**Kick-off: standard-size analog RC servo**

Our model-car radio sets ship with a bought-in servo. We want our own standard-size position servo for steering, throttle and brake in 1:10 cars, sold in the sets and as a spare. Plan for 100,000 a year.

**Ratings at 4.8 V**
- 0.35 N m at stall, 0.12 N m held
- 315 degrees a second without load
- About 3.8 W drawn at stall
- 180 degrees of travel for 0.6 to 2.4 ms pulses
- Lost motion at the shaft under 1.5 degrees
- At stall, the rod on a 15 mm horn pulls the shaft's tip sideways with 23 N

**What it must fit**
- Chassis opening 41 x 20.5 mm; the lead's exit must pass too
- Four mounting rubbers in 4.9 mm holes, at 48 x 9.8 mm
- Shaft on the centreline, 9.7 mm from the middle of that pattern
- Horns with 23 teeth, 5.9 mm across, held by a 2.6 mm self-tapping screw
- Receiver header: three 0.64 mm square pins at 2.54 mm, supplying 4.8 to 6.0 V
- At most 45 mm high over the shaft, and 50 g with its lead

**Use**
- Dry-weather driving, 0 to 45 °C, from heated rooms to humid summers. No water rating.
- A 20 N tug on the lead must not reach the electronics.
- A hobby shop must be able to replace worn drive parts with a screwdriver.

**Cost and making**
Factory cost should stay under 4 dollars. We are a mid-size hobby electronics maker. In house we have milling, board assembly, turning, plastics moulding, gear cutting and sheet-metal presses. Regular suppliers cover die casting, rubber, metal powder parts, forging, springs, plating, printed film and catalogue hardware.

# The design

Heights z are measured from the underside. Lengths y run from the middle of the case toward the output.

**1. What stall does inside the case**
- The horn takes 0.35 N m and 23 N sideways at the shaft's tip.
- At 6 V the motor's stall torque rises by a quarter, so the gears must also survive 0.44 N m.
- Holding 0.12 N m takes a third of the stall current.

**2. Motor beside the output, not under it**
- A brushed can motor, 15 mm across and 17 mm long, gives 2.2 mN m at stall for 0.8 A, and 13,200 rpm without load, both at 4.8 V.
- It stands upright at y = -9.9, with the position sensor beside it under the output.
- A motor on the output's own axis would put the 4.9 mm sensor body between motor and gears: 40.9 + 4.9 = 45.8 mm, over the 45 mm limit.

**3. 244:1, folded onto two pins**
- Four spur meshes of 9:51, 10:50, 9:31 and 10:25 teeth give 244:1.
- Torque: 2.2 mN m x 244 x 0.9⁴ = 0.35 N m. Speed: 13,200 / 244 = 54 rpm, or 325 degrees a second.
- Three equal meshes would need 6.25:1 each. A case filling the 20.5 mm opening is 18.3 mm wide inside, so the last pinion could be only 18.3 / 6.25 = 2.9 mm across at its pitch circle. Ten teeth would then have module 0.29, half of what I use.
- Four meshes in a row would put 9 + 9 + 9 + 10.6 = 37.6 mm between motor and output, before adding their radii. The opening is 41 mm long.
- So the first and third gears share a centre pin, and the second turns above the motor. Motor and output are then 19.6 mm apart.
- The output wheel, 15.9 mm over its tips, sets the 18.6 mm case width with its running gap and 1.1 mm walls.

**4. Teeth that grow with the load**
- Tooth forces at stall rise from 1.5 to 7, 22 and 46 N (last mesh: 0.35 N m / 7.57 mm). Modules are 0.3, 0.3, 0.45 and 0.6; faces are 1.0, 1.7, 3.0 and 3.8 mm.
- The first gear is nylon, the second acetal, and the third and output gears are glass-filled nylon.
- Cut metal wheels would be stronger, but the cost aim decides for moulded ones. The motor pinion alone is hobbed brass, because only 0.35 mm is left between its bore and its roots.
- At a 6 V stall I estimate 80 MPa at the worst root, still to be tested. The acetal sees 61 MPa, but at 45 °C it yields at 50 to 60: the second gear needs wider teeth or a stronger plastic.

**5. One moulding sets every centre**
- The middle case's deck carries the motor's boss, both gear pins and the output's lower bearing. No seam lies between two axes at that level.
- The hardened pins are pressed 3.85 and 2.6 mm deep, and the top cover holds their upper ends.
- On the centre pin the tooth forces of 46 and 22 N push the same way. Free at the top, it would bend at (46 x 5.5 + 22 x 9.3) / 0.33 = about 1,400 MPa. Held at both ends, it sees about 440 MPa.
- Lips on the middle case enter the cover 0.5 mm before the pins meet their sockets, so the cover is guided when it reaches them.
- Aluminium was the alternative. At the same walls, about 12 g of plastic case becomes 21 g, which uses up the 50 g limit. Glass-filled PBT also takes up little moisture, so the centres hold in summer.

**6. Bearings for a rod that pulls sideways**
- The output runs in a bronze bushing at the top and on a hollow 4.76 mm spigot below, about 9 mm apart.
- With rod and tooth forces at their worst directions, the bushing carries 50 N: 50 / (5.92 x 2.7) = 3.1 MPa, at no more than 54 rpm. Ball bearings are not needed at that load, and the cost aim rules them out.
- The spigot takes up to 54 N. At the deck it bends at 54 x 3.6 / 8.4 = 23 MPa.
- The upper bearing gets the metal because its play shows most at the horn.

**7. Reading the shaft itself**
- A 5 kOhm potentiometer sits on the output's axis, so gear backlash does not lie between shaft and sensor. A magnetic sensor would wear less but costs more.
- Ribs in the output gear's slot grip its flats.
- Its slotted ears turn 6 degrees each way to set neutral.
- A lug on the output gear meets stops in the cover at 98 degrees each side. The 196 degrees between them lie inside the potentiometer's 220.

**8. Electronics and lead**
- One board lies flat under the motor, soldered to its tabs.
- Its bridge uses 4 A transistors against 1 A at a 6 V stall.
- A long stall at full current would overheat the motor, which could burn a hand or start a fire. So the board must cut a lasting stall to the 0.27 A of the held torque. The circuit isn't in the model yet; it adds cost, and heating tests at 6 V must set its delay before release.
- The lead leaves through a rubber grommet and is bonded in it. The grommet's inner flange passes a tug to the case wall.

**Making, at 100,000 a year**
- Three case parts, four gears: injection moulded. Draft is 0.5 degrees on most case walls. Running bores and journals are held to 0.01 mm by recutting the steel after first shots.
- Motor pinion: turned, then hobbed. Module 0.3 is the finest we hob.
- Bushing: sintered, sized and oiled.
- Grommet: moulded in nitrile rubber.
- Board: FR4, populated and soldered in house.
- Label: die cut from polyester film.
- Bought: motor, potentiometer, pins, screws, lead and plug.

**Assembly**
1. Press both pins into the empty middle case, and the pinion onto the motor.
2. Push the motor up into its seat; drive two M1.6 screws through the deck.
3. On the bench, thread the lead through the grommet and wire lead and potentiometer to the board.
4. Seat the potentiometer. With its shaft at mid-travel and a 1.5 ms pulse applied, turn the body until the bridge is quiet, then screw it down.
5. Fit board and grommet; solder the motor's tabs.
6. Grease and drop in the first, second, output and third gears, in that order, because each after the first overlaps one below it.
7. Press the bushing into the top cover and lower it on.
8. Fit the bottom cover, drive four 2 x 28 mm screws diagonally, and apply the label.

For service, the same four screws release the top cover and the gears lift out. A new motor or potentiometer needs a soldering iron as well.

**Check against the brief**
- Stall torque: 0.35 N m calculated, with no margin; to be tested.
- Held torque: 0.27 A makes 0.45 W of heat in the motor; to be tested.
- Speed: 325 degrees a second calculated, which leaves only 3 percent for drag in the gears and grease; to be tested. If torque or speed falls short, a stronger motor is needed; another ratio only trades one for the other.
- Stall power: met, 4.8 V x 0.8 A = 3.8 W.
- Travel: the stops leave room for 180 degrees, with 8 more to each. Whether 0.6 to 2.4 ms pulses cover them depends on the board's gain; to be tested.
- Lost motion: about 1 degree estimated, of which 0.4 is in the teeth; to be tested.
- Side load: low, at 3.1 of about 14 MPa in the bronze and 23 of about 130 MPa in the spigot. The spigot is filled plastic running on filled plastic, so its wear is to be tested.
- Opening: met, narrowly. The case is 19.0 x 39.0 mm at its widest, and 40.8 mm long over the grommet. The servo goes in tilted, lead end first, so that the lead's bend passes too.
- Mounting holes, shaft position, horn and plug: met. 4.9 mm holes at 48 x 9.8 mm, shaft 9.7 mm from their middle; 23 teeth, 5.9 mm across, with a 2.2 mm screw hole; three sockets for 0.64 mm pins at 2.54 mm.
- Height: met, 40.9 of 45 mm.
- Mass: met by estimate, about 41 g with lead.
- 6 V supply: the bridge has the current; the second gear must be strengthened and the stall cut-out added, then gears and delay tested.
- Temperature and humidity: to be tested.
- 20 N tug: to be tested.
- Screwdriver repair: met for the four plastic gears, and for the bushing together with its cover. Missed for the motor with its pinion and for the potentiometer, which are soldered to the board, and for the gear pins, which are pressed into the middle case. For those we sell a middle case with pins, motor, potentiometer, board and lead ready fitted, which the four case screws release; that repair costs more than a bare motor. Whether it will do is still to be agreed with whoever set the brief; if not, motor and potentiometer need plug connections.
- Cost: not costed; parts, moulding and labour must be added up before release. Moulded gears, a plain bushing and a potentiometer serve it.

Still open: a crash or repeated stalls can strip the plastic teeth. The steering linkage needs a servo saver, and the teeth a fatigue sum. Shaft and seams are unsealed, which the brief allows.

**Not accepted: an open throttle**
- On throttle and brake, stripped teeth, or lost pulses, which only stop the motor, could let a car run into someone. A return spring must pull that linkage to idle, turning back any gears still in mesh; its size has to be worked out, because holding the throttle open against it takes some of the 0.12 N m held torque, and tried with each gear stripped in turn, and with all gears whole and the pulses cut.
- This need is missed: the model that follows has no such spring. It must be in place before release.

design.py (build123d, millimetres) builds the pieces and their assembly, and ends with product, the parts list, where each made piece names the folder of its shop programs. Its other words: bodies: what moves as one, the first standing still; joins: how the copies of a body hold; joints: a tree, each at 0 in the pose drawn; stops: copies that meet at the end of a range; couples: gears, screws, belts and cables; cables: drawn only; order: each copy with the way it comes from, and how far; show: about six seconds of the product at work; yearly: how many are made in a year; spec: the ratings, loads, sizes and flows of such a product; drives: what moves each axis; tools: tool points with their payload. Part 1 of 2:

FILE: design.py
"""Standard-size analog RC servo: three moulded case parts, four spur meshes, a can motor, a potentiometer and one board."""

from math import acos, cos, pi, radians, sin, tan

from build123d import *


# ---- Axes: all upright on the centre plane x = 0; the output and the lead are at the +y end
OUTPUT_Y = 9.7
LAST_CENTRES = 10.6
FIRST_CENTRES = 9.0
CENTRE_Y = OUTPUT_Y - LAST_CENTRES
MOTOR_Y = CENTRE_Y - FIRST_CENTRES
TRAVEL, OVERTRAVEL = 90, 8  # the controller's range to each side of the middle, and from there to the hard stop

# ---- Case: passes the standard 41 x 20.5 chassis opening
CASE_W, CASE_L, CASE_R = 18.6, 38.6, 1.5
WALL, ROOF = 1.1, 1.1
DRAFT = 0.5
LEAD_IN, EDGE, INSIDE_R = 0.3, 0.2, 0.3
BOTTOM_SEAM_Z = 2.7
TOP_SEAM_Z = 23.6
BASE_GROWTH = (TOP_SEAM_Z - BOTTOM_SEAM_Z) * tan(radians(DRAFT))
SCREW_X, SCREW_Y = 7.2, 17.2
POST_R = 2.0
LIP_T, LIP_L, LIP_PLAY, LIP_H = 0.8, 1.6, 0.03, 2.7  # the lips guide the top cover before it meets the gear pins
SIDE_LIP_Y, END_LIP_X = SCREW_Y - POST_R - 1.0, SCREW_X - POST_R - 1.0

# ---- Top cover
EAR_Z, EAR_TOP_Z, EAR_SPAN, EAR_R = 27.0, 29.0, 54.6, 1.8
MOUNT_PITCH_X, MOUNT_PITCH_Y, MOUNT_D, MOUNT_SLOT = 9.8, 48.0, 4.9, 3.8  # standard servo mounting pattern
EAR_RIB_T, EAR_RIB_ROOT, EAR_RIB_TIP = 1.1, 2.1, 0.7
LEDGE_Z, LEDGE_W, PLATE_Z = 32.4, 0.4, 32.8
HUMP_Z, HUMP_R, HUMP_LEAN, HUMP_EDGE_R = 35.0, 8.7, 0.2, 0.25
HUMP_W, HUMP_FOOT_Y, HUMP_BROW_Y, HUMP_CORNER_R = 15.8, -18.3, -14.3, 1.0
LABEL_W, LABEL_L, LABEL_R, LABEL_Y, LABEL_T, LABEL_GAP = 13.8, 9.4, 1.2, -8.6, 0.1, 0.15
BOSS_D, BOSS_Z, BOSS_EDGE_R = 12.2, 37.1, 0.7
COLLAR_D, COLLAR_Z, SHAFT_HOLE_D = 7.8, 37.4, 6.3
BUTTRESS_T, BUTTRESS_REACH, BUTTRESS_TOP_Z, BUTTRESS_STEP = 1.2, 8.6, 36.2, 65
HUMP_BUTTRESS_REACH = 6.7
CEILING_Z, HUMP_CEILING_Z = PLATE_Z - ROOF, HUMP_Z - ROOF
PILOT_D, PILOT_END_Z = 1.7, 31.5  # for thread-forming screws of 2 mm in a glass-filled grade
PIN_BOSS_D, SHORT_PIN_BOSS_D, PIN_SOCKET_END_Z = 3.8, 3.0, 34.25  # the short pin's boss stands clear of the third gear's tips
STOP_T, STOP_REACH = 2.2, (4.5, 9.0)

# ---- Middle case, inside
DECK_Z, DECK_T = 21.8, 1.1
UNDER_DECK_Z = DECK_Z - DECK_T
WAIST_Z = (BOTTOM_SEAM_Z + TOP_SEAM_Z) / 2  # the screw holes widen from here toward both ends
PAD_D, PAD_Z = 3.6, 22.05
TURRET_D, TURRET_FACE, TURRET_ROOF_Z, TURRET_Z, MOTOR_SEAT_PLAY = 6.4, 0.7, 23.65, 25.2, 0.02
NOSE_D, NOSE_Z, NOSE_GAP = 3.2, 26.8, 0.1  # the first gear drops straight past the nose
SPIGOT_Z, SPIGOT_BORE, SPIGOT_FOOT_D, SPIGOT_FOOT_Z = 26.85, 3.2, 7.0, 23.1  # the spigot's top takes the output's thrust
DECK_RIB_H, RIB_T = 0.6, 1.0
BAY_PLAY, BAY_WALL_Z, BAY_WALL_Y = 0.15, 12.0, -9.0
POT_PAD_D, POT_PAD_H, POT_PLAY, POT_BOSS_D, POT_PILOT_D = 7.4, 1.1, 0.02, 3.2, 1.2
BOARD_RIB_X, BOARD_RIB_Y = 7.0, 9.7

# ---- Bottom cover
FLOOR_T = 1.1
NOTCH_Z, NOTCH_R, NOTCH_WALL, FOOT_R = 1.8, 2.2, 0.9, 1.0
CLEAR_D, COVER_PLAY, COVER_LIP_H, LEDGE_L = 2.3, 0.1, 0.9, 4.0

# ---- Gears: 20 degree involutes with full round roots, shifted to suit their centres and to share the bending stress
PRESSURE_ANGLE = 20
# The pinions' roots clear the corners of the wheels' wide tips; the first mesh's shifts leave further room for its nylon wheel to swell.
#         module, (teeth, shift, addendum, root play under the mate's tip) of the pinion and of the wheel, centres, backlash shared by the two
MESH_1 = (0.3, (9, 0.4, 0.9, 0.4), (51, -0.5, 0.95, 0.4), FIRST_CENTRES, 0.08)  # 0.3 is the finest module that is hobbed
MESH_2 = (0.3, (10, 0.4, 0.95, 0.3), (50, -0.4, 1, 0.2), FIRST_CENTRES, 0.05)
MESH_3 = (0.45, (9, 0.45, 0.9, 0.3), (31, -0.45, 1, 0.2), FIRST_CENTRES, 0.04)
MESH_4 = (0.6, (10, 0.32, 0.95, 0.3), (25, -0.15, 0.9, 0.2), LAST_CENTRES, 0.03)
GEAR_GAP = 0.4  # between overlapping wheels; their end floats take half of it at most
END_PLAY, HEAD_PLAY = 0.05, 0.1  # under each gear, and between the top gears and the cover
FACE_1, FACE_2, FACE_3, FACE_4 = 1.0, 1.7, 3.0, 3.8
WHEEL_1_Z = PAD_Z + END_PLAY
WHEEL_2_Z = WHEEL_1_Z + FACE_1 + GEAR_GAP
WHEEL_4_Z = WHEEL_2_Z + FACE_2 + GEAR_GAP
WHEEL_3_Z = WHEEL_4_Z + FACE_4 + GEAR_GAP
GEAR_TOP_Z = WHEEL_3_Z + FACE_3
DRUM_D, DRUM_BORE, DRUM_ROOF, DRUM_HUB_D = 8.8, 6.9, 1.4, 5.6
WEB_RECESS, WEB_RECESS_D = 1.1, 10.2
WEB_Z = GEAR_TOP_Z - WEB_RECESS
GATE_WELL_D, GATE_WELL_H, FIRST_GATE_X, SECOND_GATE_X = 2.0, 0.2, 3.2, 5.0  # wells that sink the gates' stubs
PINION_L, PINION_BORE, PINION_CHAMFER = 1.5, 1.5, 0.2
# The pins are pressed into the deck, over two diameters deep, and the cover pushes on over their tops.
# Sockets, bores and journals are held to 0.01 by recutting their steel after trial shots
CENTRE_PIN_D, CENTRE_PIN_L, SHORT_PIN_D, SHORT_PIN_L, PIN_TOP_Z = 1.5, 15.8, 1.2, 9.8, 34.0  # needle rollers, never longer than this
PIN_PRESS, PIN_PUSH_PLAY, PIN_RUN_PLAY = 0.01, 0.01, 0.02  # in the deck, in the cover and in the gears, on the diameter

# ---- Output gear
SPLINE_TEETH, SPLINE_ROOT_D, SPLINE_Z, TIP_Z = 23, 5.3, 37.4, 40.9  # 5.9 across the crests; takes a 23-tooth servo horn
TIP_CHAMFER, GROOVE_H, GROOVE_FLOOR_W, GROOVE_MOUTH_W = 0.4, 0.4, 0.14, 0.8
HORN_PILOT_D, HORN_MOUTH_D, HORN_MOUTH_H, HORN_PILOT_H = 2.2, 2.8, 0.6, 8.5  # for the 2.6 mm horn screw
NECK_D, HUB_D, HUB_BORE, HUB_Z = 6.3, 7.0, 4.8, 23.9  # the hub's end bears the gate, and clears the deck and the first gear by 0.8
# The journal has room to swell in its bushing. The potentiometer's shaft can lean further than journal and hub, so these two take the side load.
JOURNAL_PLAY, SPIGOT_PLAY = 0.08, 0.04
RIM_BORE, OUTPUT_WEB = 10.4, 1.8
LUG_T, LUG_REACH, LUG_Z, LUG_STEP_REACH = 2.0, 6.5, 31.35, 4.1
SLOT_PLAY, SLOT_Z, SLOT_END_Z = 0.1, SPIGOT_Z + END_PLAY, 30.3  # clear of the potentiometer's shoulder and tip, so that the deck takes the thrust
CRUSH_R, CRUSH_PITCH, CRUSH = 0.3, 1.5, 0.04  # four ribs in the slot grip the potentiometer's flats without backlash
BUSH_BORE, BUSH_D, BUSH_SEAT_D, BUSH_L = 6.0, 9.0, 9.2, 2.8
BUSH_KNURL_D, BUSH_KNURL_TEETH = 9.3, 18  # a coarse straight knurl that bites into the seat
BUSH_CHAMFER, BUSH_LAND = 0.2, 0.15
BUSH_Z = BOSS_Z - ROOF - BUSH_L
JOURNAL_D, SPIGOT_D = BUSH_BORE - JOURNAL_PLAY, HUB_BORE - SPIGOT_PLAY

# ---- Motor, potentiometer and board
MOTOR_D, MOTOR_L, MOTOR_CAP_L, MOTOR_BOSS_D, MOTOR_BOSS_H = 15.0, 17.0, 1.5, 4.4, 1.0
MOTOR_SHAFT_D, MOTOR_SHAFT_L, KNURL_D, KNURL_ROOT_D, KNURL_L, KNURL_TEETH = 1.5, 2.7, 1.6, 1.4, 1.6, 12
PINION_Z = UNDER_DECK_Z + MOTOR_SHAFT_L - PINION_L  # pressed flush with the shaft's end
ARMATURE_D, ARMATURE_L, ARMATURE_DROP, AIR_GAP, COMMUTATOR_D, COMMUTATOR_L = 10.4, 8.5, 3.5, 0.3, 3.2, 3.0
MOTOR_SCREW_PITCH, MOTOR_SCREW_D, MOTOR_SCREW_L, MOTOR_TAP_H, MOTOR_CLEAR_D = 10.0, 1.6, 3, 2.5, 1.8
TAB_PITCH, TAB_W, TAB_T, TAB_L, TAB_HOLE_D = 11.0, 1.2, 0.3, 2.0, 1.5
POT_W, POT_H, POT_BUSH_D, POT_BUSH_H = 10.0, 4.9, 5.0, 1.0
POT_EAR_W, POT_EAR_T, POT_EAR_SPAN, POT_SCREW_PITCH = 4.6, 1.5, 16.6, 13.6
POT_SLOT_W, POT_TRIM = 1.6, 6  # the ears' slots let the body turn so many degrees each way, to set neutral
POT_SHAFT_D, POT_SHAFT_PLAY, POT_FLATS, POT_SHAFT_L, POT_FLAT_L = 3.0, 0.05, 1.8, 10.4, 3.5
POT_PIN_PITCH, POT_PIN_L, POT_PIN_Y = 2.5, 2.0, 4.0
POT_Z = UNDER_DECK_Z - POT_PAD_H
POT_SCREW_YS = [OUTPUT_Y + side * POT_SCREW_PITCH / 2 for side in (-1, 1)]
SCREW_D, CASE_SCREW_L, POT_SCREW_D, POT_SCREW_L = 2.0, 28, 1.4, 6
CASE_SCREW_FORM, POT_SCREW_FORM, MOTOR_SCREW_FORM = (3.8, 1.66, 1.6), (2.7, 1.16, 1.12), (3.2, 1.3, 0.2)  # head across, head high, point long
BOARD_T, BOARD_W, BOARD_Y0, BOARD_Y1, BOARD_NOTCH_X, BOARD_NOTCH_Y, BOARD_HOLE_D = 1.0, 16.2, -18.1, 16.5, 5.0, 13.2, 5.0
BOARD_Z = UNDER_DECK_Z - MOTOR_L - BOARD_T
LEAD_PAD_PITCH, LEAD_PAD_Y, LEAD_HOLE_D, POT_PAD_Y, POT_HOLE_D = 2.2, 12.8, 0.8, 9.8, 0.6

# ---- Lead, grommet and plug
WIRE_D = 1.2
POT_WIRE_D, FOLD_Y = 0.7, 1.0
GROMMET_W, GROMMET_H, GROMMET_FLANGE, GROMMET_IN, GROMMET_OUT = 6.0, 4.8, 0.8, 1.0, 1.8
GROMMET_ANGLE, GROMMET_SQUEEZE, GROMMET_GRIP = 87, 0.4, 0.2  # its neck is squeezed into the notch, and its slot pinches the ribbon
GROMMET_FUNNEL_L, GROMMET_FUNNEL_ANGLE = 0.8, 25  # leads the ribbon's bare end in, and eases its bend
LEAD_Z = BOTTOM_SEAM_Z + GROMMET_H / 2
END_WALL_Y = CASE_L / 2 + BASE_GROWTH
PLUG_PITCH, PLUG_PIN = 2.54, 0.64  # mates with a receiver's header of square pins
PLUG_W, PLUG_T, PLUG_L, PLUG_REAR_W, PLUG_REAR_T, PLUG_REAR_L = 7.8, 2.6, 14.0, 9.0, 3.2, 4.4
PLUG_SHOULDER_L, PLUG_RELIEF_L, PLUG_RELIEF_T = 1.0, 4.5, 0.3
CONTACT_W, CONTACT_L, PLUG_NOSE, PLUG_MOUTH, LATCH_W, LATCH_L = 1.6, 10.5, 0.8, 1.0, 1.3, 2.5
PLUG_PLACE = Location((-43.7, 60.9, 11.7), (95, -7, 88))
# The ribbon's middle wire, up through one mounting slot and round to the plug: x, y, z, and the way to the signal wire
LEAD_WAY = [
    (0.1, 24.2, 5.8, 1, -0.1, 0), (0.4, 26.4, 8.3, 1, -0.1, -0.1), (0.7, 27.6, 13.5, 1, 0, 0), (-1.2, 27.2, 20, 0.9, 0, 0.4),
    (-3.8, 25.5, 24.6, 0.9, 0, 0.4), (-4.9, 24.3, 27.9, 1, 0, 0.1), (-5.3, 23.5, 30.8, 1, 0, 0.1), (-5.5, 23.9, 34.9, 1, 0, 0),
    (-5.3, 25.6, 37.6, 1, -0.2, -0.1), (-4.4, 28.8, 39.1, 0.9, -0.4, 0.1), (-2.5, 33.8, 39.3, 0.8, -0.3, 0.5), (0.6, 39, 38, 0.7, -0.1, 0.8),
    (4.9, 43.2, 34.6, 0.6, 0.3, 0.8), (10.7, 47.6, 28.4, 0.2, 0.7, 0.7), (15.3, 52.7, 23.7, 0, 0.6, 0.8), (18.2, 59.8, 19.6, -0.1, 0.6, 0.8),
    (19.1, 66.5, 15, 0, 0.6, 0.8), (18.3, 72, 10.3, -0.2, 0.6, 0.8), (15.6, 76.4, 6.4, -0.4, 0.4, 0.8), (11.3, 78.7, 4, -0.3, 0.1, 0.9),
    (4.3, 79.7, 2.5, -0.1, 0, 1), (-4.8, 80.3, 2.2, 0, 0, 1), (-13.7, 81.9, 2.7, 0.1, 0, 1), (-20.3, 81.7, 4, 0.2, 0, 1),
    (-27, 79.7, 6, 0.3, 0.1, 0.9), (-33.4, 75.8, 8.7, 0.3, 0.2, 0.9), (-39.2, 70.6, 11.1, 0.2, 0.2, 1), (-42.4, 66.3, 12.1, 0.1, 0.2, 1),
]

MODULE, PINION, WHEEL, CENTRES, BACKLASH = range(5)
UP = (Align.CENTER, Align.CENTER, Align.MIN)
DOWN = (Align.CENTER, Align.CENTER, Align.MAX)
CORNERS = [(sx * SCREW_X, sy * SCREW_Y) for sx in (1, -1) for sy in (1, -1)]


def level(z):
    return Plane.XY.offset(z)


def under(z):
    """The level z, facing down."""
    return Plane((0, 0, z), x_dir=(-1, 0, 0), z_dir=(0, 0, -1))


def outline(inset=0.0):
    """The case seen from above."""
    with BuildSketch() as sketch:
        RectangleRounded(CASE_W - 2 * inset, CASE_L - 2 * inset, CASE_R - inset)
    return sketch.sketch


def corner_blocks(radius):
    """Four blocks that fill the corners, each rounded about its case screw."""
    size = 4 * radius
    with BuildSketch() as sketch:
        with GridLocations(2 * SCREW_X + size / 2, 2 * SCREW_Y + size / 2, 2, 2):
            RectangleRounded(size, size, radius)
    return sketch.sketch


def room(inset, z0, z1, post_r=POST_R, draft=DRAFT, closed=-1):
    """The inside of a case part, between its walls and screw posts, narrowing from z0 to z1 and rounded at its closed end: 0 below, -1 above."""
    posts = corner_blocks(post_r + (z1 - z0) * tan(radians(draft)))
    with BuildPart() as part:
        with BuildSketch(level(z0)):
            Rectangle(CASE_W - 2 * inset, CASE_L - 2 * inset)
        extrude(amount=z1 - z0, taper=draft)
        with BuildSketch(under(z1)):
            add(posts)
        extrude(amount=z1 - z0, taper=draft, mode=Mode.SUBTRACT)
        fillet(part.edges().group_by(Axis.Z)[closed], INSIDE_R)
    return part.part


def tip_radius(mesh, member):
    count, shift, addendum, _ = mesh[member]
    return mesh[MODULE] * (count / 2 + addendum + shift)


def ratio(mesh):
    return mesh[WHEEL][0] / mesh[PINION][0]


def teeth(mesh, member):
    """The outline of a mesh's pinion or wheel, with one tooth on +x; each root is one arc, tangent to both its flanks."""
    module, (count, shift, _, root_play) = mesh[MODULE], mesh[member]
    alpha, pitch = radians(PRESSURE_ANGLE), 2 * pi / count
    base, tip = module * count / 2 * cos(alpha), tip_radius(mesh, member)
    root = mesh[CENTRES] - tip_radius(mesh, WHEEL if member == PINION else PINION) - root_play * module
    half_at_base = (pi / 2 + 2 * shift * tan(alpha) - mesh[BACKLASH] / 2 / module) / count + tan(alpha) - alpha
    slope = lambda r: acos(min(base / r, 1))
    half = lambda r: half_at_base - tan(slope(r)) + slope(r)
    foot = root
    for _ in range(12):
        gap = pitch / 2 - half(foot)
        foot = root / (cos(gap) - sin(gap) * tan(pi / 4 - (slope(foot) + gap) / 2))
    radii = [foot + (tip - foot) * (k / 5) ** 1.5 for k in range(6)]
    point = lambda r, angle: (r * cos(angle), r * sin(angle))
    with BuildSketch() as sketch:
        with BuildLine():
            for k in range(count):
                rise, fall = ([point(r, k * pitch + side * half(r)) for r in radii] for side in (-1, 1))
                Spline(rise)
                ThreePointArc(rise[-1], point(tip, k * pitch), fall[-1])
                Spline(fall[::-1])
                ThreePointArc(fall[0], point(root, (k + 0.5) * pitch), point(foot, (k + 1) * pitch - half(foot)))
        make_face()
    return sketch.sketch


def knurl(root_d, crest_d, count):
    """The section of a straight knurl, its crests a third of their pitch wide."""
    with BuildSketch() as sketch:
        with PolarLocations(root_d / 2, count):
            Rectangle(2 * (crest_d - root_d), pi * crest_d / count / 3)
        Circle(root_d / 2)
        Circle(crest_d / 2, mode=Mode.INTERSECT)
    return sketch.sketch


def lead_in(diameter, size=LEAD_IN):
    """A cone that chamfers a hole's mouth at z = 0, the hole running down."""
    with BuildPart() as cone:
        Cone(diameter / 2, diameter / 2 + size, size, align=DOWN)
    return cone.part


def hump(inset, z0, z1):
    """The housing over the gears: round over the third gear, straight and sloping over the second."""
    slope = (HUMP_BROW_Y - HUMP_FOOT_Y) / (HUMP_Z - PLATE_Z)
    with BuildPart() as drum:
        with Locations((0, CENTRE_Y, z0)):
            Cone(HUMP_R - inset, HUMP_R - inset - HUMP_LEAN, z1 - z0, align=UP, rotation=(0, 0, 90))
        fillet(drum.edges().group_by(Axis.Z)[-1], HUMP_EDGE_R)
    with BuildPart() as part:
        for z, lean, end_y in ((z0, 0, HUMP_FOOT_Y), (z1, HUMP_LEAN, HUMP_BROW_Y)):
            end_y += inset / slope
            with BuildSketch(level(z)):
                with Locations((0, (end_y + CENTRE_Y) / 2)):
                    RectangleRounded(HUMP_W - 2 * (inset + lean), CENTRE_Y - end_y, HUMP_CORNER_R)
        loft(ruled=True)
        fillet(part.edges().group_by(Axis.Z)[-1], HUMP_EDGE_R)
        add(drum.part)
    return part.part


def make_top_cover():
    outer_hump = hump(0, PLATE_Z, HUMP_Z)
    inner_hump = hump(ROOF, CEILING_Z, HUMP_CEILING_Z) & room(WALL, CEILING_Z, HUMP_Z, POST_R + 2 * INSIDE_R)
    plan, plate, inside = outline(), outline(LEDGE_W), room(WALL, TOP_SEAM_Z, CEILING_Z)
    pilot_mouth, seat_mouth = lead_in(PILOT_D), lead_in(BUSH_SEAT_D)
    sockets = [
        (y, gear_z + HEAD_PLAY, boss_d, pin_d + PIN_PUSH_PLAY, lead_in(pin_d + PIN_PUSH_PLAY, mouth))
        for y, gear_z, boss_d, pin_d, mouth in (
            (CENTRE_Y, WEB_Z, PIN_BOSS_D, CENTRE_PIN_D, LEAD_IN), (MOTOR_Y, GEAR_TOP_Z, SHORT_PIN_BOSS_D, SHORT_PIN_D, EDGE))
    ]
    with BuildPart() as part:
        # Walls, drafted both ways from the underside of the ears, and the raised plate inside the ledge
        with BuildSketch(level(EAR_Z)):
            add(plan)
        extrude(amount=LEDGE_Z - EAR_Z, taper=DRAFT)
        fillet(part.edges().group_by(Axis.Z)[-1], EDGE)
        with BuildSketch(under(EAR_Z)):
            add(plan)
        extrude(amount=EAR_Z - TOP_SEAM_Z, taper=DRAFT)
        with BuildSketch(level(LEDGE_Z)):
            add(plate)
        extrude(amount=PLATE_Z - LEDGE_Z)
        fillet(part.edges().group_by(Axis.Z)[-1], EDGE)

        # Ears with four slotted holes, and a rib on each middle prong
        with BuildSketch(level(EAR_Z)):
            RectangleRounded(CASE_W, EAR_SPAN, EAR_R)
        extrude(amount=EAR_TOP_Z - EAR_Z, taper=DRAFT)
        with BuildSketch(level(EAR_Z)):
            with GridLocations(MOUNT_PITCH_X, MOUNT_PITCH_Y, 2, 2):
                Circle(MOUNT_D / 2)
            with GridLocations(MOUNT_PITCH_X, EAR_SPAN, 2, 2):
                Rectangle(MOUNT_SLOT, EAR_SPAN - MOUNT_PITCH_Y)
        extrude(amount=EAR_TOP_Z - EAR_Z, mode=Mode.SUBTRACT)
        root_y, tip_y = CASE_L / 2 - WALL / 2, EAR_SPAN / 2 - 0.1
        with BuildSketch(Plane.YZ):
            Polygon((root_y, EAR_TOP_Z), (tip_y, EAR_TOP_Z), (tip_y, EAR_TOP_Z + EAR_RIB_TIP), (root_y, EAR_TOP_Z + EAR_RIB_ROOT), align=None)
            mirror(about=Plane.YZ)
        extrude(amount=EAR_RIB_T / 2, both=True)

        # Gear hump with the label's recess
        add(outer_hump)
        with BuildSketch(level(HUMP_Z)):
            with Locations((0, LABEL_Y)):
                RectangleRounded(LABEL_W + 2 * LABEL_GAP, LABEL_L + 2 * LABEL_GAP, LABEL_R + LABEL_GAP)
        extrude(amount=-LABEL_GAP, mode=Mode.SUBTRACT)

        # Shaft boss with its collar, three buttresses on the plate and a small one on the hump
        with BuildSketch(level(PLATE_Z)):
            with Locations((0, OUTPUT_Y)):
                Circle(BOSS_D / 2)
        extrude(amount=BOSS_Z - PLATE_Z, taper=2)
        fillet(part.edges().group_by(Axis.Z)[-1], BOSS_EDGE_R)
        with Locations((0, OUTPUT_Y, BOSS_Z)):
            Cylinder(COLLAR_D / 2, COLLAR_Z - BOSS_Z, align=UP)
        fillet(part.edges().group_by(Axis.Z)[-1], EDGE)
        buttresses = [(90 + k * BUTTRESS_STEP, BUTTRESS_REACH, PLATE_Z) for k in (-1, 0, 1)] + [(-90, HUMP_BUTTRESS_REACH, HUMP_Z)]
        for angle, reach, foot_z in buttresses:
            heel = BOSS_D / 2 - 0.3
            with BuildSketch(Plane(Location((0, OUTPUT_Y, 0), (0, 0, angle)) * Plane.XZ.location)):
                Polygon((heel, foot_z), (reach, foot_z), (heel, BUTTRESS_TOP_Z), align=None)
            extrude(amount=BUTTRESS_T / 2, both=True)

        # Gear room, bushing seat and shaft hole
        add(inside, mode=Mode.SUBTRACT)
        add(inner_hump, mode=Mode.SUBTRACT)
        with Locations((0, OUTPUT_Y, CEILING_Z)):
            Cylinder(BUSH_SEAT_D / 2, BUSH_Z + BUSH_L - CEILING_Z, align=UP, mode=Mode.SUBTRACT)
            Cylinder(SHAFT_HOLE_D / 2, COLLAR_Z - CEILING_Z, align=UP, mode=Mode.SUBTRACT)
            add(seat_mouth, rotation=(180, 0, 0), mode=Mode.SUBTRACT)

        # Two stops for the output gear's lug
        with BuildSketch(level(WHEEL_3_Z)):
            for side in (1, -1):
                with Locations(Location((0, OUTPUT_Y), side * (TRAVEL + OVERTRAVEL))):
                    with Locations((-side * (LUG_T + STOP_T) / 2, sum(STOP_REACH) / 2)):
                        Rectangle(STOP_T, STOP_REACH[1] - STOP_REACH[0])
        extrude(amount=CEILING_Z + LEAD_IN - WHEEL_3_Z)

        # Sockets for the two gear pins, the centre one reaching down into the third gear's web, and pilots for the case screws
        for y, mouth_z, boss_d, socket_d, socket_mouth in sockets:
            with Locations((0, y, mouth_z)):
                Cylinder(boss_d / 2, HUMP_CEILING_Z - mouth_z, align=UP)
                Cylinder(socket_d / 2, PIN_SOCKET_END_Z - mouth_z, align=UP, mode=Mode.SUBTRACT)
                add(socket_mouth, rotation=(180, 0, 0), mode=Mode.SUBTRACT)
        with Locations(*[(x, y, TOP_SEAM_Z) for x, y in CORNERS]):
            Cylinder(PILOT_D / 2, PILOT_END_Z - TOP_SEAM_Z, align=UP, mode=Mode.SUBTRACT)
            add(pilot_mouth, rotation=(180, 0, 0), mode=Mode.SUBTRACT)
    return part.part


def turret_room():
    """The seat of the motor's boss."""
    with BuildPart() as part:
        with Locations((0, MOTOR_Y, UNDER_DECK_Z)):
            Cylinder((MOTOR_BOSS_D + MOTOR_SEAT_PLAY) / 2, TURRET_ROOF_Z - UNDER_DECK_Z, align=UP)
    return part.part


def make_middle_case():
    base, inside = outline(-BASE_GROWTH), room(WALL - BASE_GROWTH, BOTTOM_SEAM_Z, UNDER_DECK_Z)
    tray = room(WALL + LIP_PLAY, DECK_Z, TOP_SEAM_Z, draft=0, closed=0)
    sockets = [
        (y, mouth_z, pin_d - PIN_PRESS, PIN_TOP_Z - pin_l, lead_in(pin_d - PIN_PRESS, 0.15))
        for y, mouth_z, pin_d, pin_l in ((CENTRE_Y, PAD_Z, CENTRE_PIN_D, CENTRE_PIN_L), (MOTOR_Y, NOSE_Z, SHORT_PIN_D, SHORT_PIN_L))
    ]
    pinion_room, motor_mouth, pot_mouth = turret_room(), lead_in(MOTOR_BOSS_D + MOTOR_SEAT_PLAY, 0.15), lead_in(POT_BUSH_D + POT_PLAY, 0.15)
    bay_r, ear_z = MOTOR_D / 2 + BAY_PLAY, POT_Z - POT_H + POT_EAR_T
    inner_x, inner_y = CASE_W / 2 - WALL - LIP_PLAY, CASE_L / 2 - WALL - LIP_PLAY
    with BuildPart() as part:
        # Shell, open below, with the deck sunk inside its top rim
        with BuildSketch(level(BOTTOM_SEAM_Z)):
            add(base)
        extrude(amount=TOP_SEAM_Z - BOTTOM_SEAM_Z, taper=DRAFT)
        chamfer(part.edges().group_by(Axis.Z)[-1], 0.1)
        add([inside, tray], mode=Mode.SUBTRACT)

        # Two lips at each corner locate the top cover; under the seam their feet join the screw posts
        for z, lip_l, top_z, taper in ((DECK_Z, 2 * LIP_L, TOP_SEAM_Z, 0), (TOP_SEAM_Z, LIP_L, TOP_SEAM_Z + LIP_H, DRAFT)):
            with BuildSketch(level(z)):
                with GridLocations(2 * inner_x - LIP_T, 2 * SIDE_LIP_Y + lip_l - LIP_L, 2, 2):
                    Rectangle(LIP_T, lip_l)
                with GridLocations(2 * END_LIP_X + lip_l - LIP_L, 2 * inner_y - LIP_T, 2, 2):
                    Rectangle(lip_l, LIP_T)
            extrude(amount=top_z - z, taper=taper)
        chamfer(part.edges().group_by(Axis.Z)[-1], EDGE)

        # Hollow spigot that carries the output gear; its foot is braced by a rib and relieved for the first gear
        with BuildSketch(level(DECK_Z)):
            with Locations((0, OUTPUT_Y)):
                Circle(SPIGOT_FOOT_D / 2)
            with Locations((0, CENTRE_Y)):
                Circle(LAST_CENTRES - SPIGOT_D / 2 - 0.05, mode=Mode.SUBTRACT)
        extrude(amount=SPIGOT_FOOT_Z - DECK_Z)
        with Locations((0, OUTPUT_Y, DECK_Z)):
            Box(2 * inner_x - LIP_T, RIB_T, DECK_RIB_H, align=UP)
            Cylinder(SPIGOT_D / 2, SPIGOT_Z - DECK_Z, align=UP)
        chamfer(part.edges().group_by(Axis.Z)[-1], EDGE)

        # Turret over the motor pinion, open toward the first gear; its nose carries the second gear and its pin
        with BuildSketch(level(DECK_Z)):
            with Locations((0, MOTOR_Y)):
                Circle(TURRET_D / 2)
            with Locations((0, MOTOR_Y + TURRET_FACE)):
                Rectangle(TURRET_D, TURRET_D, align=(Align.CENTER, Align.MIN), mode=Mode.SUBTRACT)
        extrude(amount=TURRET_Z - DECK_Z, taper=DRAFT)
        with BuildSketch(level(TURRET_ROOF_Z)):
            with Locations((0, MOTOR_Y)):
                Circle(NOSE_D / 2)
            with Locations((0, CENTRE_Y - tip_radius(MESH_1, WHEEL) - NOSE_GAP)):
                Rectangle(NOSE_D, NOSE_D, align=(Align.CENTER, Align.MIN), mode=Mode.SUBTRACT)
        extrude(amount=NOSE_Z - TURRET_ROOF_Z)
        add(pinion_room, mode=Mode.SUBTRACT)
        with Locations((0, CENTRE_Y, DECK_Z)):
            Cylinder(PAD_D / 2, PAD_Z - DECK_Z, align=UP)

        # Curved wall of the motor bay
        with BuildSketch(under(UNDER_DECK_Z)):
            with Locations((0, MOTOR_Y)):
                Circle(bay_r + WALL)
                Circle(bay_r, mode=Mode.SUBTRACT)
            with Locations((0, BAY_WALL_Y)):
                Rectangle(CASE_W - WALL, CASE_L, align=(Align.CENTER, Align.MIN), mode=Mode.INTERSECT)
        extrude(amount=UNDER_DECK_Z - BAY_WALL_Z, taper=DRAFT)

        # Pad and two screw bosses for the potentiometer; one runs into the end wall, the other holds the centre pin too
        with Locations((0, OUTPUT_Y, UNDER_DECK_Z)):
            Cylinder(POT_PAD_D / 2, POT_PAD_H, align=DOWN)
        for screw_y, end_y in zip(POT_SCREW_YS, (MOTOR_Y + bay_r + WALL / 4, CASE_L / 2 - WALL / 2)):
            with BuildSketch(under(UNDER_DECK_Z)):
                with Locations((0, screw_y)):
                    Circle(POT_BOSS_D / 2)
                with Locations((0, (screw_y + end_y) / 2)):
                    Rectangle(POT_BOSS_D, abs(screw_y - end_y))
            extrude(amount=UNDER_DECK_Z - ear_z, taper=DRAFT)

        # Ribs that clamp the board on the bottom cover's ledges
        rib_l = CASE_W / 2 - WALL / 2 - BOARD_RIB_X
        with BuildSketch(under(UNDER_DECK_Z)):
            with Locations((0, BOARD_RIB_Y)):
                with GridLocations(2 * BOARD_RIB_X + rib_l, 0, 2, 1):
                    Rectangle(rib_l, WALL)
        extrude(amount=UNDER_DECK_Z - BOARD_Z - BOARD_T, taper=DRAFT)

        # Seats and holes
        with Locations((0, OUTPUT_Y, POT_Z)):
            Cylinder(SPIGOT_BORE / 2, SPIGOT_Z - POT_Z, align=UP, mode=Mode.SUBTRACT)
            Cylinder((POT_BUSH_D + POT_PLAY) / 2, POT_PAD_H, align=UP, mode=Mode.SUBTRACT)
            add(pot_mouth, rotation=(180, 0, 0), mode=Mode.SUBTRACT)
        with Locations(*[(0, y, ear_z) for y in POT_SCREW_YS]):
            Cylinder(POT_PILOT_D / 2, POT_SCREW_L - POT_EAR_T + 0.5, align=UP, mode=Mode.SUBTRACT)
        for y, mouth_z, socket_d, floor_z, socket_mouth in sockets:
            with Locations((0, y, mouth_z)):
                Cylinder(socket_d / 2, mouth_z - floor_z, align=DOWN, mode=Mode.SUBTRACT)
                add(socket_mouth, mode=Mode.SUBTRACT)
        with Locations((0, MOTOR_Y, UNDER_DECK_Z)):
            add(motor_mouth, rotation=(180, 0, 0), mode=Mode.SUBTRACT)
        with Locations((0, MOTOR_Y, DECK_Z)):
            with GridLocations(MOTOR_SCREW_PITCH, 0, 2, 1):
                Cylinder(MOTOR_CLEAR_D / 2, DECK_T, align=DOWN, mode=Mode.SUBTRACT)
        with Locations(*[(x, y, WAIST_Z) for x, y in CORNERS]):
            Cone(CLEAR_D / 2, (CLEAR_D + BASE_GROWTH) / 2, TOP_SEAM_Z - WAIST_Z, align=UP, mode=Mode.SUBTRACT)
            Cone((CLEAR_D + BASE_GROWTH) / 2, CLEAR_D / 2, WAIST_Z - BOTTOM_SEAM_Z, align=DOWN, mode=Mode.SUBTRACT)

        # Notch for the grommet
        with BuildSketch(Plane.XZ.offset(-END_WALL_Y)):
            with Locations((0, LEAD_Z)):
                Trapezoid(GROMMET_W, GROMMET_H, GROMMET_ANGLE)
        extrude(amount=2 * WALL, mode=Mode.SUBTRACT)
    return part.part


def make_bottom_cover():
    rim, notches = outline(-BASE_GROWTH), corner_blocks(NOTCH_R)
    inside = room(WALL - BASE_GROWTH + COVER_PLAY, FLOOR_T, BOTTOM_SEAM_Z, NOTCH_R + NOTCH_WALL, draft=0, closed=0)
    lip_pitch = CASE_W + 2 * (BASE_GROWTH - WALL - COVER_PLAY) - LIP_T
    lip_y0, lip_y1 = BOARD_NOTCH_Y + COVER_PLAY, SCREW_Y - POST_R - COVER_PLAY
    with BuildPart() as part:
        with BuildSketch(under(BOTTOM_SEAM_Z)):
            add(rim)
        extrude(amount=BOTTOM_SEAM_Z, taper=2 * DRAFT)
        fillet(part.edges().group_by(Axis.Z)[0], FOOT_R)
        add(inside, mode=Mode.SUBTRACT)

        # Ledges under the board, and four lips that enter the middle case between the board's shoulders and the screw posts
        with BuildSketch(level(FLOOR_T)):
            with GridLocations(lip_pitch, 2 * BOARD_RIB_Y, 2, 2):
                Rectangle(LIP_T, LEDGE_L)
        extrude(amount=BOARD_Z - FLOOR_T)
        with BuildSketch(level(FLOOR_T)):
            with GridLocations(lip_pitch, lip_y0 + lip_y1, 2, 2):
                Rectangle(LIP_T, lip_y1 - lip_y0)
        extrude(amount=BOTTOM_SEAM_Z + COVER_LIP_H - FLOOR_T)
        chamfer(part.edges().group_by(Axis.Z)[-1], EDGE)

        # Open corners for the screw heads
        with BuildSketch():
            add(notches)
        extrude(amount=NOTCH_Z, mode=Mode.SUBTRACT)
        with Locations(*CORNERS):
            Cylinder(CLEAR_D / 2, BOTTOM_SEAM_Z, align=UP, mode=Mode.SUBTRACT)
    return part.part


def make_motor_pinion():
    pinion, mouth, tip = teeth(MESH_1, PINION), lead_in(PINION_BORE, 0.1), tip_radius(MESH_1, PINION)
    with BuildPart() as part:
        with BuildSketch():
            add(pinion)
        extrude(amount=PINION_L)
        # The chamfer leads the first gear into mesh
        with BuildSketch(Plane.XZ):
            with Locations((tip, PINION_L)):
                Polygon((-PINION_CHAMFER, 0), (PINION_CHAMFER, -2 * PINION_CHAMFER), (PINION_CHAMFER, 0), align=None)
        revolve(axis=Axis.Z, mode=Mode.SUBTRACT)
        Cylinder(PINION_BORE / 2, PINION_L, align=UP, mode=Mode.SUBTRACT)
        add(mouth, rotation=(180, 0, 0), mode=Mode.SUBTRACT)
    return part.part


def make_first_gear():
    bore = CENTRE_PIN_D + PIN_RUN_PLAY
    wheel, pinion, mouth = teeth(MESH_1, WHEEL), teeth(MESH_2, PINION), lead_in(bore, EDGE)
    height = WHEEL_4_Z - END_PLAY - WHEEL_1_Z
    with BuildPart() as part:
        with BuildSketch():
            add(wheel)
        extrude(amount=FACE_1)
        with BuildSketch(level(FACE_1)):
            add(pinion)
        extrude(amount=height - FACE_1)
        Cylinder(bore / 2, height, align=UP, mode=Mode.SUBTRACT)
        add(mouth, rotation=(180, 0, 0), mode=Mode.SUBTRACT)
        with Locations((FIRST_GATE_X, 0)):
            Cone(GATE_WELL_D / 2, GATE_WELL_D / 2 - GATE_WELL_H, GATE_WELL_H, align=UP, mode=Mode.SUBTRACT)
    return part.part


def make_second_gear():
    """Wheel, a drum that clears the turret, and a hub and pinion that bear on the pin over their whole height."""
    bore = SHORT_PIN_D + PIN_RUN_PLAY
    wheel, pinion, mouth = teeth(MESH_2, WHEEL), teeth(MESH_3, PINION), lead_in(bore, EDGE)
    hollow_h, hub_h, height = (z - WHEEL_2_Z for z in (NOSE_Z + END_PLAY, WHEEL_3_Z - GEAR_GAP, GEAR_TOP_Z))
    with BuildPart() as part:
        with BuildSketch():
            add(wheel)
        extrude(amount=FACE_2)
        for diameter, top in ((DRUM_D, hollow_h + DRUM_ROOF), (DRUM_HUB_D, hub_h)):
            with BuildSketch(level(FACE_2)):
                Circle(diameter / 2)
            extrude(amount=top - FACE_2, taper=DRAFT)
        with BuildSketch(level(hub_h)):
            add(pinion)
        extrude(amount=height - hub_h)
        with BuildSketch():
            Circle(DRUM_BORE / 2)
        extrude(amount=hollow_h, taper=DRAFT, mode=Mode.SUBTRACT)
        fillet(part.edges().filter_by_position(Axis.Z, hollow_h - END_PLAY, hollow_h + DRUM_ROOF + END_PLAY).filter_by(Plane.XY), INSIDE_R)
        Cylinder(bore / 2, height, align=UP, mode=Mode.SUBTRACT)
        with Locations((0, 0, hollow_h)):
            add(mouth, rotation=(180, 0, 0), mode=Mode.SUBTRACT)
        with Locations((SECOND_GATE_X, 0)):
            Cone(GATE_WELL_D / 2, GATE_WELL_D / 2 - GATE_WELL_H, GATE_WELL_H, align=UP, mode=Mode.SUBTRACT)
    return part.part


def make_third_gear():
    bore = CENTRE_PIN_D + PIN_RUN_PLAY
    wheel, pinion, mouth = teeth(MESH_3, WHEEL), teeth(MESH_4, PINION), lead_in(bore, EDGE)
    pinion_l, web_z, height = (z - WHEEL_4_Z for z in (WHEEL_3_Z, WEB_Z, GEAR_TOP_Z))
    with BuildPart() as part:
        with BuildSketch():
            add(pinion)
        extrude(amount=pinion_l)
        with BuildSketch(level(pinion_l)):
            add(wheel)
        extrude(amount=FACE_3)
        with BuildSketch(under(height)):
            Circle(WEB_RECESS_D / 2)
        extrude(amount=WEB_RECESS, taper=5, mode=Mode.SUBTRACT)
        fillet(part.edges().filter_by_position(Axis.Z, web_z - END_PLAY, web_z + END_PLAY).filter_by(Plane.XY), INSIDE_R)
        Cylinder(bore / 2, height, align=UP, mode=Mode.SUBTRACT)
        add(mouth, rotation=(180, 0, 0), mode=Mode.SUBTRACT)
    return part.part


def make_output_gear():
    """Wheel, journal, spline and stop lug in one; z = 0 is the wheel's underside, and the lug points to +y."""
    wheel, mouth = teeth(MESH_4, WHEEL), lead_in(HUB_BORE, EDGE)
    hub_z, bore_z, slot_z, lug_z, neck_z, spline_z, tip_z = (
        z - WHEEL_4_Z for z in (HUB_Z, SLOT_Z, SLOT_END_Z, LUG_Z, BUSH_Z - HEAD_PLAY, SPLINE_Z, TIP_Z))
    with BuildPart() as part:
        # Wheel, cored from below between hub and rim
        with BuildSketch():
            add(wheel)
        extrude(amount=FACE_4)
        web_z = FACE_4 - OUTPUT_WEB
        Cone(RIM_BORE / 2, RIM_BORE / 2 - 0.1, web_z, align=UP, mode=Mode.SUBTRACT)
        with Locations((0, 0, hub_z)):
            Cone(HUB_D / 2 - 0.05, HUB_D / 2, web_z - hub_z, align=UP)
        fillet(part.edges().filter_by_position(Axis.Z, web_z - END_PLAY, web_z + END_PLAY).filter_by(Plane.XY), INSIDE_R)

        # Neck, journal and spline
        with BuildSketch(level(FACE_4)):
            Circle(NECK_D / 2)
        extrude(amount=neck_z - FACE_4, taper=DRAFT)
        with Locations((0, 0, neck_z)):
            Cylinder(JOURNAL_D / 2, BUSH_L, align=UP)
        free_l = tip_z - neck_z - BUSH_L
        with Locations((0, 0, tip_z)):
            Cone(JOURNAL_D / 2, JOURNAL_D / 2 - free_l * tan(radians(DRAFT)), free_l, align=DOWN)
        chamfer(part.edges().group_by(Axis.Z)[-1], TIP_CHAMFER)
        with BuildSketch(under(tip_z)):
            with PolarLocations(SPLINE_ROOT_D / 2, SPLINE_TEETH):
                Polygon((0, -GROOVE_FLOOR_W / 2), (GROOVE_H, -GROOVE_MOUTH_W / 2), (GROOVE_H, GROOVE_MOUTH_W / 2), (0, GROOVE_FLOOR_W / 2), align=None)
        extrude(amount=tip_z - spline_z, taper=DRAFT, mode=Mode.SUBTRACT)

        # Stop lug; its inner step also bears under the bushing
        for reach, top_z, taper in ((LUG_REACH, lug_z, 0), (LUG_STEP_REACH, neck_z, DRAFT)):
            with BuildSketch(level(FACE_4)):
                Rectangle(LUG_T, reach, align=(Align.CENTER, Align.MIN))
            extrude(amount=top_z - FACE_4, taper=taper)

        # Bore for the deck's spigot, slot and lead-in for the potentiometer's flats, and the horn screw's hole
        with Locations((0, 0, hub_z)):
            Cylinder(HUB_BORE / 2, bore_z - hub_z, align=UP, mode=Mode.SUBTRACT)
            add(mouth, rotation=(180, 0, 0), mode=Mode.SUBTRACT)
        with BuildSketch(level(bore_z)):
            Circle(POT_SHAFT_D / 2 + SLOT_PLAY)
            Rectangle(POT_FLATS + 2 * SLOT_PLAY, HUB_BORE, mode=Mode.INTERSECT)
            with GridLocations(POT_FLATS + 2 * (CRUSH_R - CRUSH), CRUSH_PITCH, 2, 2):
                Circle(CRUSH_R, mode=Mode.SUBTRACT)
        extrude(amount=slot_z - bore_z, mode=Mode.SUBTRACT)
        with BuildSketch(level(bore_z)):
            RectangleRounded(POT_FLATS + 2 * LEAD_IN, POT_SHAFT_D + 2 * LEAD_IN, 2 * LEAD_IN)
        extrude(amount=LEAD_IN + SLOT_PLAY, taper=45, mode=Mode.SUBTRACT)
        for diameter, depth in ((HORN_MOUTH_D, HORN_MOUTH_H), (HORN_PILOT_D, HORN_PILOT_H)):
            with BuildSketch(under(tip_z)):
                Circle(diameter / 2)
            extrude(amount=depth, taper=DRAFT, mode=Mode.SUBTRACT)
    return part.part


def make_bushing():
    rim = knurl(BUSH_D, BUSH_KNURL_D, BUSH_KNURL_TEETH)
    with BuildPart() as part:
        Cylinder(BUSH_D / 2 - BUSH_LAND, BUSH_L, align=UP)
        chamfer(part.edges().filter_by(GeomType.CIRCLE), BUSH_CHAMFER)
        with BuildSketch(level(BUSH_CHAMFER)):
            add(rim)
        extrude(amount=BUSH_L - 2 * BUSH_CHAMFER)
        Cylinder(BUSH_BORE / 2, BUSH_L, align=UP, mode=Mode.SUBTRACT)
    return part.part


def make_label():
    with BuildPart() as part:
        with BuildSketch():
            RectangleRounded(LABEL_W, LABEL_L, LABEL_R)
        extrude(amount=LABEL_T)
    return part.part


def ribbon_way():
    """The slot through the grommet, with a funnel at its outer end."""
    with BuildPart() as part:
        with BuildSketch(Plane.XZ.offset(GROMMET_FUNNEL_L - GROMMET_OUT)) as slot:
            SlotOverall(3 * WIRE_D, WIRE_D - GROMMET_GRIP)
        extrude(amount=GROMMET_OUT - GROMMET_FUNNEL_L + WALL + COVER_PLAY + GROMMET_IN)
        extrude(slot.sketch, amount=-GROMMET_FUNNEL_L, taper=-GROMMET_FUNNEL_ANGLE)
    return part.part


def make_grommet():
    """As moulded, before it is squeezed; z = 0 is the lead's level and y = 0 the outside of the end wall."""
    neck_w, neck_h, way = GROMMET_W + GROMMET_SQUEEZE, GROMMET_H + GROMMET_SQUEEZE, ribbon_way()
    with BuildPart() as part:
        with BuildSketch(Plane.XZ):
            Trapezoid(neck_w, neck_h, GROMMET_ANGLE)
        extrude(amount=WALL + COVER_PLAY)
        for y, depth in ((GROMMET_OUT, GROMMET_OUT), (-WALL - COVER_PLAY, GROMMET_IN)):
            with BuildSketch(Plane.XZ.offset(-y)):
                with Locations((0, GROMMET_FLANGE / 2)):
                    RectangleRounded(neck_w + 2 * GROMMET_FLANGE, neck_h + GROMMET_FLANGE, 0.5)
            extrude(amount=depth)
        fillet(part.edges().group_by(Axis.Y)[-1], 0.4)
        add(way, mode=Mode.SUBTRACT)
    return part.part


def make_board():
    with BuildPart() as part:
        with BuildSketch() as sketch:
            Rectangle(BOARD_W, 2 * BOARD_NOTCH_Y)
            with Locations((0, (BOARD_Y0 + BOARD_Y1) / 2)):
                Rectangle(2 * BOARD_NOTCH_X, BOARD_Y1 - BOARD_Y0)
            fillet(sketch.vertices(), 0.8)
            with Locations((0, MOTOR_Y)):
                Circle(BOARD_HOLE_D / 2, mode=Mode.SUBTRACT)
                with GridLocations(TAB_PITCH, 0, 2, 1):
                    Circle(TAB_HOLE_D / 2, mode=Mode.SUBTRACT)
            for y, pitch, diameter in ((LEAD_PAD_Y, LEAD_PAD_PITCH, LEAD_HOLE_D), (POT_PAD_Y, POT_PIN_PITCH, POT_HOLE_D)):
                with Locations((0, y)):
                    with GridLocations(pitch, 0, 3, 1):
                        Circle(diameter / 2, mode=Mode.SUBTRACT)
        extrude(amount=BOARD_T)
    return part.part

def make_motor():
    """Can, magnets and brush cap; z = 0 is the front face."""
    with BuildPart() as part:
        Cylinder(MOTOR_D / 2, MOTOR_L - MOTOR_CAP_L, align=DOWN)
        fillet(part.edges().group_by(Axis.Z)[-1], 0.6)
        with Locations((0, 0, -MOTOR_L)):
            Cylinder(MOTOR_D / 2 - 0.5, MOTOR_CAP_L, align=UP)
            Cylinder(MOTOR_BOSS_D / 2, MOTOR_BOSS_H, align=DOWN)
            with GridLocations(TAB_PITCH, 0, 2, 1):
                Box(TAB_T, TAB_W, TAB_L, align=DOWN)
        Cylinder(MOTOR_BOSS_D / 2, MOTOR_BOSS_H, align=UP)
        chamfer(part.edges().group_by(Axis.Z)[-1], LEAD_IN)
        with Locations((0, 0, MOTOR_BOSS_H)):
            Cylinder(MOTOR_SHAFT_D / 2 + 0.02, MOTOR_L + MOTOR_BOSS_H, align=DOWN, mode=Mode.SUBTRACT)
        with Locations((0, 0, AIR_GAP - ARMATURE_DROP)):
            Cylinder(ARMATURE_D / 2 + AIR_GAP, ARMATURE_L + COMMUTATOR_L + 2 * AIR_GAP, align=DOWN, mode=Mode.SUBTRACT)
        with GridLocations(MOTOR_SCREW_PITCH, 0, 2, 1):
            Cylinder(MOTOR_SCREW_D / 2, MOTOR_TAP_H, align=DOWN, mode=Mode.SUBTRACT)
    return part.part


def make_motor_rotor():
    """Knurled shaft with its three-pole armature and commutator."""
    seat = knurl(KNURL_ROOT_D, KNURL_D, KNURL_TEETH)
    with BuildPart() as part:
        with Locations((0, 0, MOTOR_SHAFT_L - KNURL_L)):
            Cylinder(MOTOR_SHAFT_D / 2, MOTOR_SHAFT_L - KNURL_L + MOTOR_L - END_PLAY, align=DOWN)
        with BuildSketch(level(MOTOR_SHAFT_L - KNURL_L)):
            add(seat)
        extrude(amount=KNURL_L)
        with BuildSketch(under(-ARMATURE_DROP)):
            Circle(ARMATURE_D / 2)
            with PolarLocations(ARMATURE_D / 2, 3):
                Rectangle(ARMATURE_D / 2, 1.2, mode=Mode.SUBTRACT)
        extrude(amount=ARMATURE_L)
        with Locations((0, 0, -ARMATURE_DROP - ARMATURE_L)):
            Cylinder(COMMUTATOR_D / 2, COMMUTATOR_L, align=DOWN)
    return part.part


def make_potentiometer():
    """Body with its pilot, two slotted ears and three terminals; z = 0 is the face that lies under the deck."""
    with BuildPart() as part:
        with BuildSketch():
            RectangleRounded(POT_W, POT_W, 0.8)
        extrude(amount=-POT_H)
        Cylinder(POT_BUSH_D / 2, POT_BUSH_H, align=UP)
        chamfer(part.edges().group_by(Axis.Z)[-1], EDGE)
        with BuildSketch(level(-POT_H)):
            RectangleRounded(POT_EAR_W, POT_EAR_SPAN, 1.0)
            with GridLocations(0, POT_SCREW_PITCH, 1, 2):
                SlotCenterToCenter(POT_SCREW_PITCH * sin(radians(POT_TRIM)), POT_SLOT_W, mode=Mode.SUBTRACT)
        extrude(amount=POT_EAR_T)
        with Locations((0, POT_PIN_Y, -POT_H)):
            with GridLocations(POT_PIN_PITCH, 0, 3, 1):
                Box(0.9, TAB_T, POT_PIN_L, align=DOWN)
        with Locations((0, 0, POT_BUSH_H)):
            Cylinder((POT_SHAFT_D + POT_SHAFT_PLAY) / 2, POT_H, align=DOWN, mode=Mode.SUBTRACT)
    return part.part


def make_potentiometer_shaft():
    with BuildPart() as part:
        with Locations((0, 0, POT_SHAFT_L)):
            Cylinder(POT_SHAFT_D / 2, POT_SHAFT_L + POT_H - POT_BUSH_H - END_PLAY, align=DOWN)
            with GridLocations(POT_FLATS + POT_SHAFT_D, 0, 2, 1):
                Box(POT_SHAFT_D, POT_SHAFT_D, POT_FLAT_L, align=DOWN, mode=Mode.SUBTRACT)
        chamfer(part.edges().group_by(Axis.Z)[-1], LEAD_IN)
    return part.part


def make_pin(diameter, length):
    with BuildPart() as part:
        Cylinder(diameter / 2, length, align=UP)
        chamfer(part.edges().filter_by(GeomType.CIRCLE), diameter / 10)
    return part.part


def make_screw(diameter, length, head_d, head_h, point_l):
    """A cross-recessed pan head on z = 0, its shank pointing down."""
    with BuildPart() as part:
        Cylinder(head_d / 2, head_h, align=UP)
        fillet(part.edges().group_by(Axis.Z)[-1], 0.45 * head_h)
        Cylinder(diameter / 2, length - point_l, align=DOWN)
        with Locations((0, 0, point_l - length)):
            Cone(max(diameter / 2 - point_l, diameter / 10), diameter / 2, point_l, align=DOWN)
        for plane in (Plane.XZ, Plane.YZ):
            with BuildSketch(plane):
                Polygon((-0.15 * diameter, 0.3 * head_h), (0.15 * diameter, 0.3 * head_h), (0.55 * diameter, head_h), (-0.55 * diameter, head_h), align=None)
            extrude(amount=0.12 * diameter, both=True, mode=Mode.SUBTRACT)
    return part.part


def make_plug_housing():
    """The wires enter at z = 0 and the receiver's pins at z = PLUG_L; two bevelled corners key it, and its latch face is relieved."""
    with BuildPart() as part:
        with BuildSketch():
            RectangleRounded(PLUG_REAR_W, PLUG_REAR_T, 0.5)
        extrude(amount=PLUG_REAR_L)
        chamfer(part.edges().group_by(Axis.Z)[0], 0.25)
        for z, width, thickness in ((PLUG_REAR_L, PLUG_REAR_W, PLUG_REAR_T), (PLUG_REAR_L + PLUG_SHOULDER_L, PLUG_W - EDGE, PLUG_T - EDGE)):
            with BuildSketch(level(z)):
                RectangleRounded(width, thickness, 0.5)
        loft(ruled=True)
        with BuildSketch() as body:
            Rectangle(PLUG_W, PLUG_T)
            chamfer(body.vertices().group_by(Axis.Y)[0], 0.5)
        extrude(amount=PLUG_L)
        with GridLocations(PLUG_PITCH, 0, 3, 1):
            Box(CONTACT_W, CONTACT_W, PLUG_L - PLUG_NOSE, align=UP, mode=Mode.SUBTRACT)
            Box(PLUG_MOUTH, PLUG_MOUTH, PLUG_L, align=UP, mode=Mode.SUBTRACT)
        with Locations((0, PLUG_T / 2, PLUG_REAR_L + PLUG_SHOULDER_L)):
            Box(PLUG_W, 2 * PLUG_RELIEF_T, PLUG_RELIEF_L, align=UP, mode=Mode.SUBTRACT)
        with Locations((0, PLUG_T / 2, PLUG_L / 2)):
            with GridLocations(PLUG_PITCH, 0, 3, 1):
                Box(LATCH_W, PLUG_T, LATCH_L, align=UP, mode=Mode.SUBTRACT)
    return part.part


def make_plug_contact():
    """A crimp barrel for the wire below and a box for the pin above."""
    with BuildPart() as part:
        Box(CONTACT_W, CONTACT_W, CONTACT_L, align=UP)
        Cylinder(WIRE_D / 2, 3, align=UP, mode=Mode.SUBTRACT)
        with Locations((0, 0, CONTACT_L)):
            Box(PLUG_PIN, PLUG_PIN, 6, align=DOWN, mode=Mode.SUBTRACT)
    return part.part


def meshed(wheel_angle, mesh, toward):
    """The angle at which a pinion, lying in the direction `toward` from its wheel, stands in the wheel's teeth."""
    small, large = mesh[PINION][0], mesh[WHEEL][0]
    return (toward + 180 - (180 - large * (toward - wheel_angle)) / small) % (360 / small)


def lead_wire(side):
    """One wire of the ribbon from its pad to its contact: -1 ground, 0 plus, 1 signal."""
    middle = [Vector(0, END_WALL_Y + GROMMET_OUT, LEAD_Z), *(Vector(row[:3]) for row in LEAD_WAY)]
    across = [Vector(1, 0, 0), *(Vector(row[3:]).normalized() for row in LEAD_WAY)]
    in_plug = lambda z: (PLUG_PLACE * Pos(side * PLUG_PITCH, 0, z)).position
    points = [
        Vector(side * LEAD_PAD_PITCH, LEAD_PAD_Y, LEAD_Z),
        Vector(side * WIRE_D, END_WALL_Y - WALL - GROMMET_IN, LEAD_Z),
        *(point + way * side * WIRE_D for point, way in zip(middle, across)),
        in_plug(0),
        in_plug(PLUG_L - PLUG_NOSE - CONTACT_L + 1),
    ]
    bends = [(b - a).normalized() * (c - b).length + (c - b).normalized() * (b - a).length for a, b, c in zip(points[2:-3], points[3:-2], points[4:-1])]
    ways = [Vector(0, 1, 0)] * 3 + bends + [points[-1] - points[-2]] * 2
    return [["case", list(point), list(way.normalized())] for point, way in zip(points, ways)]


def sensor_wire(side):
    """From a terminal of the potentiometer to its pad, folded once, so that the board can be soldered outside the case, and stay there while neutral is set."""
    top_y, top_z, pad_z = OUTPUT_Y + POT_PIN_Y, POT_Z - POT_H - POT_PIN_L, BOARD_Z + BOARD_T
    bend = (top_z - pad_z) / 4
    down, back, forth = [0, 0, -1], [0, -1, 0], [0, 1, 0]
    way = [
        (top_y, top_z, down), (top_y - bend, top_z - bend, back), (FOLD_Y + bend, top_z - bend, back), (FOLD_Y, top_z - 2 * bend, down),
        (FOLD_Y + bend, pad_z + bend, forth), (POT_PAD_Y - bend, pad_z + bend, forth), (POT_PAD_Y, pad_z, down),
    ]
    return [["case", [side * POT_PIN_PITCH, y, z], heading] for y, z, heading in way]


def upright(y, z, angle=0):
    return Location((0, y, z), (0, 0, angle))


def from_below(x, y, z):
    return Location((x, y, z), (180, 0, 0))


THIRD_ANGLE = meshed(0, MESH_4, -90)
SECOND_ANGLE = meshed(THIRD_ANGLE, MESH_3, -90)
FIRST_ANGLE = meshed(SECOND_ANGLE, MESH_2, 90)
MOTOR_ANGLE = meshed(FIRST_ANGLE, MESH_1, -90)

if __name__ == "__main__":
    case_screw = make_screw(SCREW_D, CASE_SCREW_L, *CASE_SCREW_FORM)
    sensor_screw = make_screw(POT_SCREW_D, POT_SCREW_L, *POT_SCREW_FORM)
    motor_screw = make_screw(MOTOR_SCREW_D, MOTOR_SCREW_L, *MOTOR_SCREW_FORM)
    contact = make_plug_contact()
    assembly = Compound(children=[
        Location() * make_middle_case(),  # Middle case-1
        Location() * make_top_cover(),  # Top cover-1
        Location() * make_bottom_cover(),  # Bottom cover-1
        upright(LABEL_Y, HUMP_Z - LABEL_GAP) * make_label(),  # Label-1
        upright(OUTPUT_Y, WHEEL_4_Z) * make_output_gear(),  # Output gear-1
        upright(OUTPUT_Y, BUSH_Z) * make_bushing(),  # Output bushing-1
        upright(CENTRE_Y, WHEEL_4_Z, THIRD_ANGLE) * make_third_gear(),  # Third gear-1
        upright(MOTOR_Y, WHEEL_2_Z, SECOND_ANGLE) * make_second_gear(),  # Second gear-1
        upright(CENTRE_Y, WHEEL_1_Z, FIRST_ANGLE) * make_first_gear(),  # First gear-1
        upright(CENTRE_Y, PIN_TOP_Z - CENTRE_PIN_L) * make_pin(CENTRE_PIN_D, CENTRE_PIN_L),  # Centre pin-1
        upright(MOTOR_Y, PIN_TOP_Z - SHORT_PIN_L) * make_pin(SHORT_PIN_D, SHORT_PIN_L),  # Short pin-1
        upright(MOTOR_Y, PINION_Z, MOTOR_ANGLE) * make_motor_pinion(),  # Motor pinion-1
        upright(MOTOR_Y, UNDER_DECK_Z) * make_motor(),  # Motor-1
        upright(MOTOR_Y, UNDER_DECK_Z) * make_motor_rotor(),  # Motor rotor-1
        *[Location((side * MOTOR_SCREW_PITCH / 2, MOTOR_Y, DECK_Z)) * motor_screw for side in (1, -1)],  # Motor screw
        upright(OUTPUT_Y, POT_Z) * make_potentiometer(),  # Potentiometer-1
        upright(OUTPUT_Y, POT_Z) * make_potentiometer_shaft(),  # Potentiometer shaft-1
        *[from_below(0, y, POT_Z - POT_H) * sensor_screw for y in POT_SCREW_YS],  # Potentiometer screw
        upright(0, BOARD_Z) * make_board(),  # Board-1
        upright(END_WALL_Y, LEAD_Z) * make_grommet(),  # Grommet-1
        *[from_below(x, y, NOTCH_Z) * case_screw for x, y in CORNERS],  # Case screw
        PLUG_PLACE * make_plug_housing(),  # Plug housing-1
        *[PLUG_PLACE * Pos(side * PLUG_PITCH, 0, PLUG_L - PLUG_NOSE - CONTACT_L) * contact for side in (-1, 0, 1)],  # Plug contact
    ])

CASE_FINISH = "#2b2e31 plastic"
